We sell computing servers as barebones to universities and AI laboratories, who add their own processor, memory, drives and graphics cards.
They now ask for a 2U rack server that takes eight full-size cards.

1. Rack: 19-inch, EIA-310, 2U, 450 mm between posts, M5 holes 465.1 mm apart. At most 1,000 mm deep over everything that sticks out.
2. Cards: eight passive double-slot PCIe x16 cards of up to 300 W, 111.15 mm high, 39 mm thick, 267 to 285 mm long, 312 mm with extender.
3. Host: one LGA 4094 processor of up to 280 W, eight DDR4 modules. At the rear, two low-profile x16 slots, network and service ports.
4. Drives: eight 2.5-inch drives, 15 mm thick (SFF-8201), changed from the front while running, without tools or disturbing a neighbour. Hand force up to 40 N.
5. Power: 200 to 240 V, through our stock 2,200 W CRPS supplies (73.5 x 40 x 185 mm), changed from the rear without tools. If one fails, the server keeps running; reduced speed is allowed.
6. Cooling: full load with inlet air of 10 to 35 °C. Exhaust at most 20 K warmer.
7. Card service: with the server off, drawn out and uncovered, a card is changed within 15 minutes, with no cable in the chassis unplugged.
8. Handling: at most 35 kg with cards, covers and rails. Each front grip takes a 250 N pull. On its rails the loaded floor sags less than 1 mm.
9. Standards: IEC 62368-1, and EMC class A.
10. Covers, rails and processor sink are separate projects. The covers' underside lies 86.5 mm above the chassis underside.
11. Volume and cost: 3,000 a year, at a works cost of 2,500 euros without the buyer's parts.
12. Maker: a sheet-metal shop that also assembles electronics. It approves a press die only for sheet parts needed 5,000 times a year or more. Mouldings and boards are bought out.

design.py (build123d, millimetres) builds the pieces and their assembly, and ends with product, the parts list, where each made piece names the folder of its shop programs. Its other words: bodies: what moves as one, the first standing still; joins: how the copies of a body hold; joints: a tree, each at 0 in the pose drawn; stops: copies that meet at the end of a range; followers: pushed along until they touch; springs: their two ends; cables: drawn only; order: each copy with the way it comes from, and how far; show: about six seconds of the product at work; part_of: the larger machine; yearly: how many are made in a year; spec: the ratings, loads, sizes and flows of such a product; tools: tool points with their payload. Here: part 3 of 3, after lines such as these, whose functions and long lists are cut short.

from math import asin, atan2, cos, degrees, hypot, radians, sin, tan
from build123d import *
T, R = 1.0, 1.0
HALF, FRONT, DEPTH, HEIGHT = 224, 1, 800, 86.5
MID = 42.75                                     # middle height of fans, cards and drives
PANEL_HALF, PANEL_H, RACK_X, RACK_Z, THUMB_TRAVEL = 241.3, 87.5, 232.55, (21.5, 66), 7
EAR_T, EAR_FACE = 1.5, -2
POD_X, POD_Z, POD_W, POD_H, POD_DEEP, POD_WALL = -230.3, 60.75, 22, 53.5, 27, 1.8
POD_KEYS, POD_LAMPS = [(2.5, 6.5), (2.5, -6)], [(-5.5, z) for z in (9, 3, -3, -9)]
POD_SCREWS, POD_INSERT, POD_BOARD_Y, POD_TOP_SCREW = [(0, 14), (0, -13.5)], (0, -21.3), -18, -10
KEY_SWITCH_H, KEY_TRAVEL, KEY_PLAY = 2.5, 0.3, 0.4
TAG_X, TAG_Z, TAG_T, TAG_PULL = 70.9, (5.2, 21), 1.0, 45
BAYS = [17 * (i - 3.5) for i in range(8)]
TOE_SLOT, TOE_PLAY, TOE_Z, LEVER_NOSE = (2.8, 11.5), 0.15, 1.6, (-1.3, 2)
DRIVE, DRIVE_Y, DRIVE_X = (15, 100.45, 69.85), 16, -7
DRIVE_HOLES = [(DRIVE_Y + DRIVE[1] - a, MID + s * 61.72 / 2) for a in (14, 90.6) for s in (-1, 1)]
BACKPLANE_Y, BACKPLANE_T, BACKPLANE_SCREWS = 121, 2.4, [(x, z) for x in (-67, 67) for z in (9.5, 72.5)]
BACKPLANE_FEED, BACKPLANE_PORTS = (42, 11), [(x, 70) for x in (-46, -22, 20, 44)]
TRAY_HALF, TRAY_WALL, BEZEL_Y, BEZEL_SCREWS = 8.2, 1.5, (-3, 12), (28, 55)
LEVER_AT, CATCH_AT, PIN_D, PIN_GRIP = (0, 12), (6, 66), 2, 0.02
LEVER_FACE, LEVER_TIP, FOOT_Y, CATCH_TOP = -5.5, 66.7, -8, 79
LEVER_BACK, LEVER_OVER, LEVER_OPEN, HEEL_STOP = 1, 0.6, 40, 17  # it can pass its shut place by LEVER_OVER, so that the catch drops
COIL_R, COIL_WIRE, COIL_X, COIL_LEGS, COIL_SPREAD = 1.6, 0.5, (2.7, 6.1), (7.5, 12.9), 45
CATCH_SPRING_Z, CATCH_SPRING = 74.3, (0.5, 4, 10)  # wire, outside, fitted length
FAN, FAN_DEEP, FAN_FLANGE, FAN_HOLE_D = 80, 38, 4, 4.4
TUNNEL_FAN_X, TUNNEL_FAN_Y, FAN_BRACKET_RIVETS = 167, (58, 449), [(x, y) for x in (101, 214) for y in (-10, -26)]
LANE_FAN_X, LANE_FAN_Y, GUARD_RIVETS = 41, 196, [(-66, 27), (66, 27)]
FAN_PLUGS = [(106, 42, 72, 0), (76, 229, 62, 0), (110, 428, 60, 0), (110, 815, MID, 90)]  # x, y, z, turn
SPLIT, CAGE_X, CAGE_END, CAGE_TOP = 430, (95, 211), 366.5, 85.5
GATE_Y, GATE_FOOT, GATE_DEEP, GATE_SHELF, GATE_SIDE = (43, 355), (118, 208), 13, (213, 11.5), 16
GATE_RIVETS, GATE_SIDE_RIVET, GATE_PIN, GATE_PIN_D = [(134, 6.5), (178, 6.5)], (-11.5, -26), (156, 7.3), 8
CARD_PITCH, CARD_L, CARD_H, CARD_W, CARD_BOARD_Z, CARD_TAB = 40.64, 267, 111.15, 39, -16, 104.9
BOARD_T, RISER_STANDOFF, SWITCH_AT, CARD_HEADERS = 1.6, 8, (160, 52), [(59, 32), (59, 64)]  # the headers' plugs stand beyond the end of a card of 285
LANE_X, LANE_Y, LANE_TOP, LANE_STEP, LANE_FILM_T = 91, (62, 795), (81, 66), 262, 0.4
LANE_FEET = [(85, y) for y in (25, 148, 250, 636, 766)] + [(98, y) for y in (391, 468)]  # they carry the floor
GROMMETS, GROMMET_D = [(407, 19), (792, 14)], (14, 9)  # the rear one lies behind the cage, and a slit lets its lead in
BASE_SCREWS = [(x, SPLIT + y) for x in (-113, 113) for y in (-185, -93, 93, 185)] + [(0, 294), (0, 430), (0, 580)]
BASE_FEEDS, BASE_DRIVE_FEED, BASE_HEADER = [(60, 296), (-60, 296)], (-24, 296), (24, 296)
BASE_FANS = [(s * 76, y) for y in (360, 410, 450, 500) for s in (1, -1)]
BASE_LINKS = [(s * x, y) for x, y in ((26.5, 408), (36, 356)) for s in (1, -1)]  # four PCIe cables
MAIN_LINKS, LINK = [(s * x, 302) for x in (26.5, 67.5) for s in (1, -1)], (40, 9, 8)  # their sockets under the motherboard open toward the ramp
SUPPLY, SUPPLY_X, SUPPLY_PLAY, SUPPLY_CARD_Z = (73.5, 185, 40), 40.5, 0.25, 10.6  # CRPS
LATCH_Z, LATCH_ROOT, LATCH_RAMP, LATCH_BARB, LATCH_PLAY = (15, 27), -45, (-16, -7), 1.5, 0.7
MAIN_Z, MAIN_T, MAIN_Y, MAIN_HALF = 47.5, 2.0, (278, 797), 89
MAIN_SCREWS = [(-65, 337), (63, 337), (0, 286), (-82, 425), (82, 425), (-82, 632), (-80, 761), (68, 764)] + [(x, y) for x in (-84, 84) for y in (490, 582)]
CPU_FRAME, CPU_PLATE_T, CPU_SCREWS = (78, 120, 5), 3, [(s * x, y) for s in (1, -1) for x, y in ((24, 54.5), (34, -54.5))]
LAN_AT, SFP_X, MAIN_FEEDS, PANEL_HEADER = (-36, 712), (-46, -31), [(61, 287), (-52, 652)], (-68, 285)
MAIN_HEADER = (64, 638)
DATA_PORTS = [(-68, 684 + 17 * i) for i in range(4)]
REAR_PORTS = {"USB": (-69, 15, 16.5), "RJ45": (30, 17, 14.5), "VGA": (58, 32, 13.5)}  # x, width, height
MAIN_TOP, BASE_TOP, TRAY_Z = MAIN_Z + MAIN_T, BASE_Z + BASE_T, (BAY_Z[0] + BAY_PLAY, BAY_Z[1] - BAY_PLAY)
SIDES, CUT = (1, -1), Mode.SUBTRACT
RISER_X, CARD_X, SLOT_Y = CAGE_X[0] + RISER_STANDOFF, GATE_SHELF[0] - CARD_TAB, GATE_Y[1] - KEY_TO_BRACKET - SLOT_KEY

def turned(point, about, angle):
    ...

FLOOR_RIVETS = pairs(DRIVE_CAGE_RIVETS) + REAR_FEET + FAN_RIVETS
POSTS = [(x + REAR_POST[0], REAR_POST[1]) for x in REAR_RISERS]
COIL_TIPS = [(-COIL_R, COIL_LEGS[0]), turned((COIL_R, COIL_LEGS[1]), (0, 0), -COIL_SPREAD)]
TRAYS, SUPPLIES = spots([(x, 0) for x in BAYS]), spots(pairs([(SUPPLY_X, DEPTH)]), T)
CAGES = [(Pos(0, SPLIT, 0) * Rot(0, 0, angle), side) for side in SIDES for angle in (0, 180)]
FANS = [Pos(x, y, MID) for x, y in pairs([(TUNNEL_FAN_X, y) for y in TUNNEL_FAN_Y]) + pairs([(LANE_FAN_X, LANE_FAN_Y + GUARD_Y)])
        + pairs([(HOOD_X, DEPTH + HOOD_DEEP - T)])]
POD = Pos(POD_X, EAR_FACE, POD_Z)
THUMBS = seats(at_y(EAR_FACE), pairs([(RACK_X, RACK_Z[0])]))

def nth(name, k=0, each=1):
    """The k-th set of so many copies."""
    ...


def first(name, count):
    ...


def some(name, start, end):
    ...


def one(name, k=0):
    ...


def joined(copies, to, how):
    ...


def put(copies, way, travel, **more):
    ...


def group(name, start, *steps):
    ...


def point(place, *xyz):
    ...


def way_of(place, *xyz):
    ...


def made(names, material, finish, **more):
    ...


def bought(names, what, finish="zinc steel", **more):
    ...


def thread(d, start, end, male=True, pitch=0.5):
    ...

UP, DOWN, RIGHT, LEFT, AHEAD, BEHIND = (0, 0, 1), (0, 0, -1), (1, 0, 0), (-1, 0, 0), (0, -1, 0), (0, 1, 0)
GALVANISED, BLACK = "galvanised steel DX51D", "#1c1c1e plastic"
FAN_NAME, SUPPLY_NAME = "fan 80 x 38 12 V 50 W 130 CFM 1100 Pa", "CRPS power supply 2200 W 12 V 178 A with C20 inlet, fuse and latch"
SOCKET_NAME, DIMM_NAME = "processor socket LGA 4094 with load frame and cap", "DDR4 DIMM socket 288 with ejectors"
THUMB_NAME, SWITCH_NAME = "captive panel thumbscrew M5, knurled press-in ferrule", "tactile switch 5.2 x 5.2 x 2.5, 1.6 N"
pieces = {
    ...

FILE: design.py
    **made(["Blue catch"], "PC-ABS V0", "#3558c4 plastic", folder="catch"),
    **made(["Orange catch"], "PC-ABS V0", "#ee7226 plastic", folder="catch"),
    **made(["Strap"], "PA6 V0", "#f1f0e8 plastic", flexible=True),
    **made(["Label card"], "PC V0", BLACK, flexible=True),
    **made(["Window film"], "PC V0", "#b4b6bb plastic"),

    **made(["Lane film"], "PC V0", "#34322f plastic"),
    **made(["Earthing clip"], "phosphor bronze", "copper", flexible=True),
    **made(["Lever spring"], "stainless spring steel 301", "stainless steel", flexible=True),
    **made(["Catch spring"], "stainless steel 304", "stainless steel"),
    **made(["Chip sink", "Switch sink"], "aluminium 6063-T6", "aluminium"),
    **made(["Motherboard", "Distribution board", "Backplane", "Control board", "Rear riser", "GPU riser A", "GPU riser B"], "FR4", "#1f4a86 paint"),
    **bought(["Wall rivet", "Floor rivet", "Deck rivet", "Gate rivet", "Side rivet", "Ear rivet", "Frame rivet", "Guard rivet"], "countersunk blind rivet 3.2 x 6", material="steel", set=True),
    **bought(["Corner rivet"], "countersunk blind rivet 3.2 x 8", material="steel", set=True),
    **bought(["Grille screw", "Guide screw", "Drive screw", "Lane screw"], "low flat head screw M3x4", threads=[thread(3, -0.8, -4)]),
    **bought(["Pod screw", "Bay screw"], "low flat head screw M3x6", threads=[thread(3, -0.8, -6)]),
    **bought(["Hood screw"], "ISO7045 M3x4"),
    **bought(["Ramp screw", "Rear riser screw", "Slot cover screw", "Bracket screw", "Riser screw", "Card screw"], "ISO7045 M3x5"),
    **bought(["Backplane screw", "Base screw", "Motherboard screw"], "ISO7045 M3x6"),
    **bought(["Load frame screw"], "ISO7045 M3x8"),
    **bought(["Handle screw"], "ISO7045 M4x10"),
    **bought(["Bezel screw"], "TAPPING 2.9x9.5"),
    **bought(["Control board screw"], "TAPPING 2.2x6.5"),
    **bought(["Guide standoff", "Bracket standoff"], "STANDOFF M3x4"),
    **bought(["Cage standoff"], "STANDOFF M3x8"),
    **bought(["Base standoff"], "STANDOFF M3x5"),
    **bought(["Deck standoff"], "STANDOFF M3x6"),
    **bought(["Pod insert"], "INSERT M3x4", "brass"),
    **bought(["Tray pin"], "knurled hinge pin 2 x 16, hardened", "stainless steel"),
    **bought(["Guide pin"], "self-clinching pilot pin 8 x 20, knurled, pointed"),
    **bought(["Riser post"], "hexagon spacer M3x12 male-female", threads=[thread(3, 0, -6), thread(3, 12, 4, False)]),
    **bought(["Ferrule", "Thumbscrew"], THUMB_NAME, "stainless steel"),
    **bought(["Switch", "Switch plunger"], SWITCH_NAME, BLACK),
    **bought(["Fan"], FAN_NAME, BLACK, material="PBT-GF30", grams=150),
    **bought(["Fan rotor"], FAN_NAME, BLACK, material="PBT-GF30", grams=70),
    **bought(["Fan plug"], "in-line plug and socket, 4 poles", "white plastic", material="PA6 V0"),
    **bought(["Fan mount"], "rubber fan mount 4.4 x 5", "black rubber", material="silicone"),
    **bought(["Grommet"], "split rubber grommet for a hole of 14 in sheet of 1", "black rubber", material="rubber EPDM"),
    **bought(["Rear grommet"], "split rubber grommet for a hole of 9 in sheet of 1", "black rubber", material="rubber EPDM"),
    **bought(["Bay gasket"], "conductive fabric-over-foam EMI gasket 3 x 1.8, self-adhesive", "#8d9094 plastic", material="foam"),
    **bought(["Supply"], SUPPLY_NAME, grams=1050),
    **bought(["Supply handle"], SUPPLY_NAME, BLACK, material="PA6"),
    **bought(["Supply latch"], SUPPLY_NAME, "#3558c4 plastic", material="spring steel", flexible=True),
    **bought(["Supply connector"], "CRPS card-edge connector 2 x 25, right angle, 200 A", BLACK, material="PBT-GF30 V0"),
    **bought(["Cage connector"], "power card-edge connector 55, 70 A", BLACK, material="PBT-GF30 V0"),
    **bought(["Drive connector"], "SFF-8639 drive receptacle, vertical", BLACK, material="PBT-GF30 V0"),
    **bought(["GPU slot", "Uplink slot", "Riser slot", "Rear card slot"], "PCIe x16 socket, 164 contacts", "#55565a plastic", material="PBT-GF30 V0"),
    **bought(["Processor socket"], SOCKET_NAME, BLACK, material="PBT-GF30 V0"),
    **bought(["Load frame"], SOCKET_NAME, "stainless steel", grams=120),
    **bought(["Socket cap"], SOCKET_NAME, "#a3a3a0 plastic", material="PC"),
    **bought(["Socket backplate"], "LGA 4094 backplate with insulating film", material="steel",
             threads=[{"male": False, "d": 3, "pitch": 0.5, "from": [x, y, 0], "to": [x, y, -CPU_PLATE_T]} for x, y in CPU_SCREWS]),
    **bought(["Memory slot"], DIMM_NAME, "#1d55b8 plastic", material="PA6-GF30 V0"),
    **bought(["Memory ejector"], DIMM_NAME, "white plastic", material="PA6-GF30 V0"),
    **bought(["SFP cage"], "SFP+ cage with press-fit legs and connector", "nickel", grams=6),
    **bought(["USB port"], "double USB-A socket, stacked, right angle", "nickel", grams=5),
    **bought(["RJ45 port"], "shielded RJ45 socket with magnetics, right angle", "nickel", grams=8),
    **bought(["VGA port"], "VGA socket, 15 contacts, right angle, with screw nuts", "nickel", grams=8),
    **bought(["Network chip"], "10 Gb/s network controller chip 25 x 25, 7 W", BLACK, grams=5),
    **bought(["Switch chip"], "PCIe switch chip 25 x 25, 12 W", BLACK, grams=5),
    **bought(["Push pin", "Long push pin"], "heat sink push pin 3 with spring", BLACK, material="PA6", flexible=True),
    **bought(["Drive"], "2.5 inch drive 15 mm, 8 W", "aluminium", grams=150,
             threads=[{"male": False, "d": 3, "pitch": 0.5, "from": [DRIVE_X, y, z], "to": [DRIVE_X + 4.5, y, z]} for y, z in DRIVE_HOLES]),
    **bought(["GPU card"], "double-slot PCIe GPU card 267 x 111.15, passive, 300 W", "#2a2a2c paint", grams=1050, prop=True),
}

bodies, joints, stops, followers, springs, joins, order = {"chassis": []}, [], [], [], [], [], []


def joint(name, kind, on, copies, place, axis, **more):
    bodies[name] = copies
    joints.append({"name": name, "type": kind, "on": on, "moves": name, "at": place, "axis": axis, **more})


def stop(name, value, *between):
    stops.append({"joint": name, "at": value, "between": between})


def meeting(along, across, reach):
    """The angle at which a point (along, across) of a turning piece comes to lie at reach from its pivot."""
    return degrees(asin(reach / hypot(along, across)) - atan2(across, along))


CATCH_IN = round(meeting(CATCH_TOP - CATCH_AT[1], LEVER_FACE - CATCH_AT[0], BEZEL_Y[0] - CATCH_AT[0]), 1)
PRY = round(turned(LEVER_NOSE, LEVER_AT, LEVER_OPEN)[0] + 0.1, 1)  # over so much of its travel a tray moves only together with its lever

# Chassis
order += [
    {"put": ["Tub-1"]},
    put(first("Guide pin", 8) + first("Guide standoff", 4) + first("Base standoff", len(BASE_SCREWS)), DOWN, 25),
    put("Rear panel-1", BEHIND, 20), put(first("Right fan bracket", 2) + first("Left fan bracket", 2), UP, 90),
    *[{"put": nth("Wall ledge", k), "path": [[0, -70, 0], [-15 * s, 0, 0], [0, 0, 40]]} for k, s in enumerate(SIDES)],
    put(first("Wall rivet", 4), RIGHT, 8), put(nth("Wall rivet", 1, 4), LEFT, 8),
    group("fan box", "Fan guard-1", put("Fan guard-2", AHEAD, 70), put(first("Guard rivet", 2), RIGHT, 8), put(nth("Guard rivet", 1, 2), LEFT, 8)),
    put("@fan box", UP, 90), put(some("Floor rivet", 4, len(FLOOR_RIVETS)), DOWN, 8),
    put("Drive guide-1", UP, 90), put(first("Guide screw", 4), UP, 8), put("Bay gasket-1", UP, 8),
    group("drive cage", "Drive cage-1", put(nth("Guide standoff", 1, 4), UP, 8), put(some("Earthing clip", 16, 20), UP, 5),
          put("Drive guide-2", DOWN, 90), put(nth("Guide screw", 1, 4), DOWN, 8), put("Bay gasket-2", DOWN, 8),
          group("backplane", "Backplane-1", put(first("Drive connector", 8), AHEAD, 12)),
          {"put": ["@backplane"], "path": [[0, 0, -2.5], [0, 20, 0]]}, put(first("Backplane screw", 4), BEHIND, 8)),
    put("@drive cage", UP, 90), put(first("Floor rivet", 4), DOWN, 8),
    group("front", "Front frame-1", put(["Right grille-1", "Left grille-1"], AHEAD, 10), put(first("Grille screw", 4), AHEAD, 8),
          put(first("Handle", 2), AHEAD, 10), put(first("Handle screw", 4), BEHIND, 15)),
    put("@front", AHEAD, 30), put(first("Frame rivet", 6), DOWN, 8), put("Bay frame-1", AHEAD, 10), put(first("Bay screw", 2), AHEAD, 8), put("Label card-1", AHEAD, 60),
]
joins += joined(first("Guide pin", 8) + first("Guide standoff", 4) + first("Base standoff", len(BASE_SCREWS)), "Tub-1", "press")
joins += joined(nth("Guide standoff", 1, 4), "Drive cage-1", "press") + joined(some("Earthing clip", 16, 20), "Drive cage-1", "snap")
joins += joined(first("Drive connector", 8), "Backplane-1", "solder") + [[one("Bay gasket", k), one("Drive guide", k), "glue"] for k in range(2)]
joint("label card", "slide", "chassis", ["Label card-1"], (TAG_X, 0, TAG_Z[0]), AHEAD, range=[0, TAG_PULL])

# Ears and control pod
for k, (x, z) in enumerate(POD_KEYS):
    joins.append([one("Switch", k), "Control board-1", "solder"])
    joint(f"button {k + 1}", "slide", "chassis", [one("Button", k), one("Switch plunger", k)], point(POD, x, -POD_DEEP, z), BEHIND,
          range=[-KEY_PLAY, KEY_TRAVEL])
joins.append(["Pod insert-1", "Pod-1", "press"])  # set in hot, so that the plastic flows into its knurls
order.append(group("left ear", "Left ear-1",
                   group("pod", "Pod-1", put("Pod insert-1", BEHIND, 6), put(first("Button", 2), BEHIND, 30),
                         group("control board", "Control board-1", *[put([one("Switch", k), one("Switch plunger", k)], AHEAD, 5) for k in range(2)]),
                         put("@control board", BEHIND, 30), put(first("Control board screw", 2), BEHIND, 25)),
                   put("@pod", AHEAD, 20), put("Pod screw-1", BEHIND, 8), put("Pod screw-2", UP, 8)))
for k, (ear, unit, out) in enumerate((("Right ear-1", "Right ear-1", RIGHT), ("Left ear-1", "@left ear", LEFT))):
    order += [put(unit, AHEAD, 75), put(nth("Corner rivet", k, 2) + nth("Ear rivet", k, 2), out, 8), put([one("Ferrule", k), one("Thumbscrew", k)], AHEAD, 10)]
    joins.append([one("Ferrule", k), ear, "press"])
    joint(f"thumbscrew {k + 1}", "screw", "chassis", nth("Thumbscrew", k), point(THUMBS[k], 0, 0, 0), BEHIND, pitch=0.8, range=[0, 360 * THUMB_TRAVEL / 0.8], hosted=True)

# Fans
FAN_SEATS = first("Right fan bracket", 2) + first("Left fan bracket", 2) + 2 * ["Fan guard-1"] + first("Fan hood", 2)
for k, (place, seat) in enumerate(zip(FANS, FAN_SEATS)):
    fan, mounts = [one("Fan", k), one("Fan rotor", k)], nth("Fan mount", k, 4)
    joint(f"fan {k + 1}", "hinge", "chassis", fan[1:], point(place, 0, 0, 0), AHEAD)
    joins += joined(mounts, fan[0], "snap")
    if k < 4:
        order += [{"put": fan, "path": [[0, -5.5, 0], [0, 0, 90]]}, put(mounts, BEHIND, 12)]
    elif k < 6:
        order += [put(fan, UP, 90), put(mounts, BEHIND, 12)]
    else:
        order.append(group(f"hood {k - 5}", seat, put(fan, AHEAD, 45), put(mounts, BEHIND, 12)))

# Centre lane
ON_BASE = first("Cage connector", 4) + first("Uplink slot", 4) + first("Supply connector", 2)
PORTS = [f"{port} port-1" for port in REAR_PORTS]
ON_MOTHERBOARD = first("Memory slot", 8) + first("SFP cage", 2) + first("Riser slot", 2) + ["Processor socket-1", "Network chip-1"] + PORTS
joins += joined(ON_BASE, "Distribution board-1", "solder")
joins += joined(ON_MOTHERBOARD, "Motherboard-1", "solder")
joins += joined(first("Deck standoff", len(MAIN_SCREWS + POSTS)), "Deck-1", "press") + joined(first("Long push pin", 2), "Motherboard-1", "snap")
joins += [["Lane film-1", "Right lane wall-1", "glue"], ["Lane film-2", "Left lane wall-1", "glue"]]
joins += joined(["Grommet-1", "Rear grommet-1"], "Right lane wall-1", "snap") + joined(["Grommet-2", "Rear grommet-2"], "Left lane wall-1", "snap")
order += [
    group("distribution board", "Distribution board-1", put(ON_BASE, UP, 15)),
    put("@distribution board", UP, 90), put(first("Base screw", len(BASE_SCREWS)), UP, 8),
    {"put": first("Supply wall", 2) + first("Plain supply wall", 2), "path": [[0, 0, 1.5], [0, 1.5, 0], [0, 0, 90]]},
    group("lane", "Deck-1", put(first("Deck standoff", len(MAIN_SCREWS + POSTS)), DOWN, 10), put("Right lane wall-1", RIGHT, 20), put("Left lane wall-1", LEFT, 20),
          put(first("Deck rivet", 4), RIGHT, 8), put(nth("Deck rivet", 1, 4), LEFT, 8), *[{"put": nth("Lane film", k), "path": [[-2 * s, 0, 0], [0, 0, 30]]} for k, s in enumerate(SIDES)],
          put(["Grommet-1", "Rear grommet-1"], RIGHT, 5), put(["Grommet-2", "Rear grommet-2"], LEFT, 5)),
    put("@lane", UP, 90), put(first("Lane screw", 2 * len(LANE_FEET)), DOWN, 8), put(nth("Lane screw", len(LANE_FEET), 2), BEHIND, 8),
    put(first("Fan plug", 8), UP, 30), put(["@hood 1", "@hood 2"], BEHIND, 45), put(first("Hood screw", 4), BEHIND, 8),
    group("motherboard", "Motherboard-1", put(["Processor socket-1", "Load frame-1", "Socket cap-1"], UP, 15),
          put("Socket backplate-1", DOWN, 10), put(first("Load frame screw", 4), UP, 12),
          *[put(nth("Memory slot", k) + nth("Memory ejector", k, 2), UP, 25) for k in range(8)],
          put(first("SFP cage", 2) + first("Riser slot", 2) + ["Network chip-1"] + PORTS, UP, 15), put("Chip sink-1", UP, 15), put(first("Long push pin", 2), UP, 15)),
    {"put": ["@motherboard"], "path": [[0, -8, 0], [0, 0, 50]]}, put(first("Motherboard screw", len(MAIN_SCREWS)), UP, 8), put(first("Riser post", 2), UP, 10),
    put("Air ramp-1", UP, 90), put("Ramp screw-1", UP, 8),
]
for k in range(2):
    clips = some("Earthing clip", 20 + 3 * k, 23 + 3 * k)
    joins += joined(clips, one("Riser bracket", k), "snap") + joined(nth("Bracket standoff", k, 2), one("Riser bracket", k), "press")
    joins += [[one("Rear card slot", k), one("Rear riser", k), "solder"]]
    order += [group(f"rear riser {k + 1}", one("Riser bracket", k), put(nth("Bracket standoff", k, 2), RIGHT, 8), put(clips, UP, 5),
                    group(f"rear board {k + 1}", one("Rear riser", k), put(one("Rear card slot", k), LEFT, 15)), put(f"@rear board {k + 1}", LEFT, 20),
                    put(nth("Rear riser screw", k, 2), LEFT, 8), put(one("Slot cover", k), LEFT, 90), put(one("Slot cover screw", k), LEFT, 8)),
              put(f"@rear riser {k + 1}", UP, 40), put(one("Bracket screw", 2 * k), BEHIND, 8), put(one("Bracket screw", 2 * k + 1), UP, 8)]

# GPU cages
for k, (place, side) in enumerate(CAGES):
    name, hand = f"cage {k + 1}", "A" if side > 0 else "B"
    shell, pcb, out, inward = one(f"Cage {hand}", k % 2), one(f"GPU riser {hand}", k % 2), way_of(place, side, 0, 0), way_of(place, -side, 0, 0)
    gates, clips, straps, posts = nth("Card gate", k, 2), nth("Earthing clip", k, 4), nth("Strap", k, 2), nth("Cage standoff", k, 6)
    soldered, pins = nth("GPU slot", k, 2) + nth("Switch chip", k), nth("Push pin", k, 2)
    steps = [put(posts, inward, 12), put(clips + straps, UP, 12), put(nth("Window film", k), DOWN, 5), put(gates, DOWN, 90), put(nth("Gate rivet", k, 4), UP, 8),
             put(nth("Side rivet", k, 2), inward, 8)]
    board_steps = [put(soldered, out, 15), put(nth("Switch sink", k), out, 15), put(pins, out, 15)]
    load_steps = [put(nth("Riser screw", k, 6), out, 8), put(nth("GPU card", k, 2), out, 125), put(nth("Card screw", k, 4), out, 8)]
    order += [group(name, shell, *steps, group(f"riser {k + 1}", pcb, *board_steps), put(f"@riser {k + 1}", out, 125), *load_steps), put(f"@{name}", UP, 95)]
    joins += joined(posts, shell, "press") + joined(clips + straps, shell, "snap") + joined(nth("Window film", k), shell, "glue") + joined(soldered, pcb, "solder") + joined(pins, pcb, "snap")
    joint(name, "slide", "chassis", [shell, pcb] + [c for step in steps + board_steps + load_steps for c in step["put"]], point(place, side * GATE_PIN[0], SWITCH_AT[0], T), UP,
          range=[0, 95], comes_out=True)
    stop(name, 0, gates[0], "Tub-1")

# Supplies
for k, place in enumerate(SUPPLIES):
    name, latch = f"supply {k + 1}", f"supply latch {k + 1}"
    joint(name, "slide", "chassis", nth("Supply", k) + nth("Supply handle", k), point(place, 0, 0, 20), BEHIND, range=[0, 200], comes_out=True, after={latch: 3})
    joint(latch, "hinge", name, nth("Supply latch", k), point(place, SUPPLY[0] / 2 - 0.5, LATCH_ROOT, 20), UP, range=[0, 3], flexes=one("Supply latch", k))
    stop(name, 0, one("Supply", k), "Tub-1")
    order.append(put([one("Supply", k), one("Supply handle", k), one("Supply latch", k)], BEHIND, 200))

# Drive trays
for k, x in enumerate(BAYS):
    tray, lever, catch = (f"{n} {k + 1}" for n in ("tray", "lever", "catch"))
    bezel, arm, button = one("Tray bezel", k), one("Tray lever", k), one("Blue catch", k) if k < 6 else one("Orange catch", k - 6)
    pins, coil, spring = nth("Tray pin", k, 2), one("Lever spring", k), one("Catch spring", k)
    carried = [bezel, one("Tray frame", k), one("Drive", k), coil, spring, *pins, *nth("Bezel screw", k, 2), *nth("Drive screw", k, 4)]
    joint(tray, "slide", "chassis", carried, (x, 0, MID), AHEAD, range=[0, 125], comes_out=True, after={catch: CATCH_IN, lever: LEVER_OPEN})
    joint(lever, "hinge", tray, [arm], (x, *LEVER_AT), RIGHT, range=[0, LEVER_OPEN], after={catch: CATCH_IN}, holds_by=[button, arm])
    joint(catch, "hinge", tray, [button], (x, *CATCH_AT), LEFT, range=[0, CATCH_IN])
    stop(tray, 0, bezel, "Bay frame-1"), stop(lever, LEVER_OPEN, arm, bezel), stop(catch, 0, button, bezel), stop(catch, CATCH_IN, button, bezel)
    followers.append({"joint": tray, "between": [arm, "Bay frame-1", "Drive guide-1"], "pushed": True})  # the lever's nose pries the tray out, and its toe draws it home
    tips = [(x + u, LEVER_AT[0] + y, LEVER_AT[1] + z) for u, (y, z) in zip(COIL_X, COIL_TIPS)]
    springs += [{"copy": coil, "from": [tray, tips[1]], "to": [lever, tips[0]]},
                {"copy": spring, "from": [tray, (x, LEVER_FACE + CATCH_SPRING[2], CATCH_SPRING_Z)], "to": [catch, (x, LEVER_FACE, CATCH_SPRING_Z)]}]
    joins += joined(pins, bezel, "press")
    order += [group(tray, bezel, put([coil, spring], AHEAD, 20), put(button, AHEAD, 20), {"put": [arm], "path": [[0, 0, -1.5], [0, -20, 0]]}, put(pins, RIGHT, 20),
                    put(one("Tray frame", k), BEHIND, 10), put(nth("Bezel screw", k, 2), BEHIND, 12), put(one("Drive", k), RIGHT, 20), put(nth("Drive screw", k, 4), LEFT, 8))]
order.append(put([f"@tray {k + 1}" for k in range(len(BAYS))], AHEAD, 130))  # they go in with their levers open, which are then shut

cables, YELLOW, RED, DARK, GREY = [], "#e3bf1e", "#b3261e", "#232222", "#8d9094"
ACROSS, ALONG, STACKED = RIGHT, BEHIND, UP

def wires(d, colours, *stations, body="chassis"):
    """Wires side by side. A station is x, y, z of their middle, and the way in which they lie beside each other there."""
    for k, colour in enumerate(colours):
        path = [Vector(*at) + Vector(spread) * (k - (len(colours) - 1) / 2) * d for *at, spread in stations]
        ways = [(b - a).normalized() for a, b in zip(path[:1] + path[:-1], path[1:] + path[-1:])]
        cables.append({"d": d, "finish": f"{colour} plastic", "through": [[body, tuple(p), tuple(w)] for p, w in zip(path, ways)]})


HEADER_Z, LANE_GAP, FAN_WIRES = BASE_TOP + 9, 87.5, (DARK, RED, "#e8e8e8", "#3558c4")
(front_x, front_y), (rear_x, rear_y) = MAIN_FEEDS
for row, colour in enumerate((DARK, YELLOW)):
    lift, (x, y) = 3 * row, BASE_FEEDS[0]
    wires(2.4, [colour] * 8, (x, y + lift, HEADER_Z, ACROSS), (x + 4, y - 4, 26 + lift, ACROSS), (79, 266 - lift, 36 - lift, ACROSS), (78, 252 - lift, 58, ACROSS),
          (70, 262, 72 + lift, ACROSS), (front_x, front_y - 14 + lift, 56 + lift, ACROSS), (front_x, front_y - 6, MAIN_TOP + 2 + lift, ACROSS))
    wires(2.4, [colour] * 8, (-84, rear_y - 16, 57 + lift, (0, 0.3, 0)), (rear_x - 18, rear_y - 2, 54 + lift, ALONG), (rear_x - 6, rear_y, MAIN_TOP + 2 + lift, ALONG))
wires(10, [DARK], (*BASE_FEEDS[1], HEADER_Z, UP), (-68, 287, 16, UP), (-74, 273, 17, UP), (-76, 258, 24, UP), (-78, 251, 40, UP), (-81, 258, 56, UP), (-83, 274, 63, UP),
      (-84, 295, 61, UP), (-85, 320, 58, UP), (-85, rear_y - 40, 58, UP), (-84, rear_y - 14, 58, UP))
for k, ((x, y), (u, v)) in enumerate(zip(DATA_PORTS, BACKPLANE_PORTS)):
    z = 66 + 2.2 * k
    wires(2.2, ["#4a78b8"], (x - 8, y, MAIN_TOP + 3, UP), (-84, y - 4, 56, UP), (-LANE_GAP, y - 22, 64, UP), (-LANE_GAP, rear_y - 16, 62, UP))
    wires(2.2, [GREY] * 2, (-85, 300, 60, ACROSS), (-85, 268, z + 4, ACROSS), (-LANE_GAP, 226, z + 6, ACROSS), (-LANE_GAP, 170, z + 6, ACROSS), (-72, 150, z + 2, ALONG),
          (u - 6, 146, z, ALONG), (u, BACKPLANE_Y + 11, v, ACROSS))
wires(1.8, (DARK, DARK, RED, YELLOW), (*BASE_DRIVE_FEED, HEADER_Z, ACROSS), (-10, 284, 26, ACROSS), (70, 262, 18, STACKED),
      *[(LANE_GAP, y, 50, STACKED) for y in (238, 228, 168, 160)], (BACKPLANE_FEED[0], 148, 18, ACROSS), (BACKPLANE_FEED[0], BACKPLANE_Y + 11, BACKPLANE_FEED[1], ACROSS))
wires(1.4, (DARK, RED, "#e07020"), (*BASE_HEADER, HEADER_Z - 2, ACROSS), (36, 280, 22, ACROSS), (82, 262, 24, ACROSS), (88, 268, 52, STACKED), (88, 320, 55, STACKED), (88, 620, 55, STACKED),
      (72, MAIN_HEADER[1] - 9, 67, ACROSS), (*MAIN_HEADER, MAIN_TOP + 7, ACROSS))
wires(1.4, [DARK] * 4, (POD_X + 2, EAR_FACE + POD_BOARD_Y + 3, POD_Z, ACROSS), (-226, -12, 70, UP), *[(-220.4, y, 75.5, UP) for y in (-4, -1, 3, 5)], (-205, 12, 79, UP), (-100, 12, 79, UP),
      (-83, 40, 62, UP), *[(-LANE_GAP, y, 62, UP) for y in (150, 170, 226, 236)], (-72, 272, 70, ACROSS), (*PANEL_HEADER, MAIN_TOP + 4, ACROSS))
for (x, y), (u, v) in zip(BASE_LINKS, MAIN_LINKS):
    z = MAIN_Z - LINK[2] / 2
    wires(2.5, [GREY] * 4, *[(*at, ACROSS) for at in ((x, y, HEADER_Z), (x, y - 2, 27), (x, y - 14, 35), ((x + u) / 2, v + 14, 31), (u, v - 14, 24), (u, v - 27, 33), (u, v - 18, z), (u, v - LINK[1] / 2, z))])
for k, s in enumerate(SIDES):
    inner, (near, far) = s * (TUNNEL_FAN_X - FAN / 2), [[(s * (LANE_X + T / 2 + u), y, z, STACKED) for u in (2, -3)] for y, z in GROMMETS]
    plugs = [[(s * x, y, z + v, ALONG if turn else ACROSS) for v in (11, 8, -8, -14)] for x, y, z, turn in FAN_PLUGS]
    routes = [[(inner, 48, 74, ALONG), (s * 116, 45, 82, ALONG), *plugs[0], (s * 98, 20, 38, ACROSS), (s * 85, 26, 28, STACKED), (s * 83, 130, 22, STACKED),
               (s * LANE_GAP, 170, 22, STACKED), (s * LANE_GAP, 226, 22, STACKED), (s * 84, 320, 23, STACKED)],
              [(s * (LANE_FAN_X + FAN / 2), LANE_FAN_Y + 4, 70, STACKED), (s * 85, 208, 74, STACKED), (s * 85, 220, 78, STACKED), *plugs[1], (s * 80, 240, 28, ACROSS),
               (s * LANE_GAP, 270, 18, STACKED), (s * LANE_GAP, 330, 18, STACKED), (s * 83, 380, 25, STACKED)],
              [(inner, SPLIT - 8, 72, ALONG), (s * 118, SPLIT - 4, 77, ALONG), *plugs[2], (s * 104, GROMMETS[0][0] + 3, 26, STACKED), *near, (s * 82, 418, 27, STACKED)],
              [(s * 120, 822, 66, ALONG), *plugs[3], (s * 112, 807, 18, STACKED), (s * 114, DEPTH - 0.5, 16, STACKED), (s * 107, *GROMMETS[1], STACKED),
               *far, (s * 85, 782, 15, STACKED), (s * 85, 620, 18, STACKED), (s * 84, 530, 24, STACKED)]]
    for route, (x, y) in zip(routes, BASE_FANS[k::2]):
        wires(1.3, FAN_WIRES, *route, (x, y, HEADER_Z + 8, ALONG), (x, y, HEADER_Z, ALONG))
for k, (place, side) in enumerate(CAGES):
    for (y, z), end in zip(CARD_HEADERS, (-1, 1)):
        lead = [(RISER_X + 14, y, z), (135, y, z), (185, y + 2, MID + end * CARD_PITCH / 2), (195, GATE_Y[1] - CARD_L, MID + end * CARD_PITCH / 2)]
        wires(4.6, (DARK, YELLOW), *[(*point(place, side * x, v, w), STACKED) for x, v, w in lead], body=f"cage {k + 1}")

WATTS = 3500  # four cages of 615, the motherboard 530, the drives 100, eight fans of 50
product = {
    "name": "2U rack server for eight GPU cards", "yearly": 3000, "part_of": "19 inch rack",
    "pieces": pieces, "bodies": bodies, "joins": joins, "joints": joints, "stops": stops, "followers": followers, "springs": springs, "cables": cables, "order": order,
    "show": [{"light": True, "move": {f"fan {k + 1}": 720 for k in range(8)}, "seconds": 1, "steady": True},
             {"move": {"catch 7": CATCH_IN}, "seconds": 0.4}, {"move": {"lever 7": LEVER_OPEN, "tray 7": PRY}, "seconds": 0.5}, {"move": {"tray 7": 110}, "seconds": 1},
             {"light": False, "move": {"cage 4": 95}, "seconds": 1.2}, {"move": {"cage 4": 0, "tray 7": PRY}, "seconds": 1.3},
             {"move": {"lever 7": 0, "tray 7": 0}, "seconds": 0.4}, {"move": {"catch 7": 0}, "seconds": 0.2}],
    "spec": {"size": [2 * PANEL_HALF, None, None], "volts": 230, "watts": WATTS,
             "mates": [["Right ear-1", "rack 19 2U"], ["Drive-1", "drive 2.5"], ["Rear panel-1", "CRPS bay"], ["Supply-1", "CRPS"], ["Supply-1", "C20"], ["Fan-1", "fan 80"],
                       ["Right fan bracket-1", "fan 80 seat"], ["SFP cage-1", "SFP cage"]],
             "swap": {"pull": AHEAD, "grip": "Tray lever-1", "release": "catch 1", "tools": False},
             "loads": [{"on": "Handle-1", "newtons": 250, "way": AHEAD}],
             "air": {"in": AHEAD, "watts": WATTS, "rise": 20}},
}
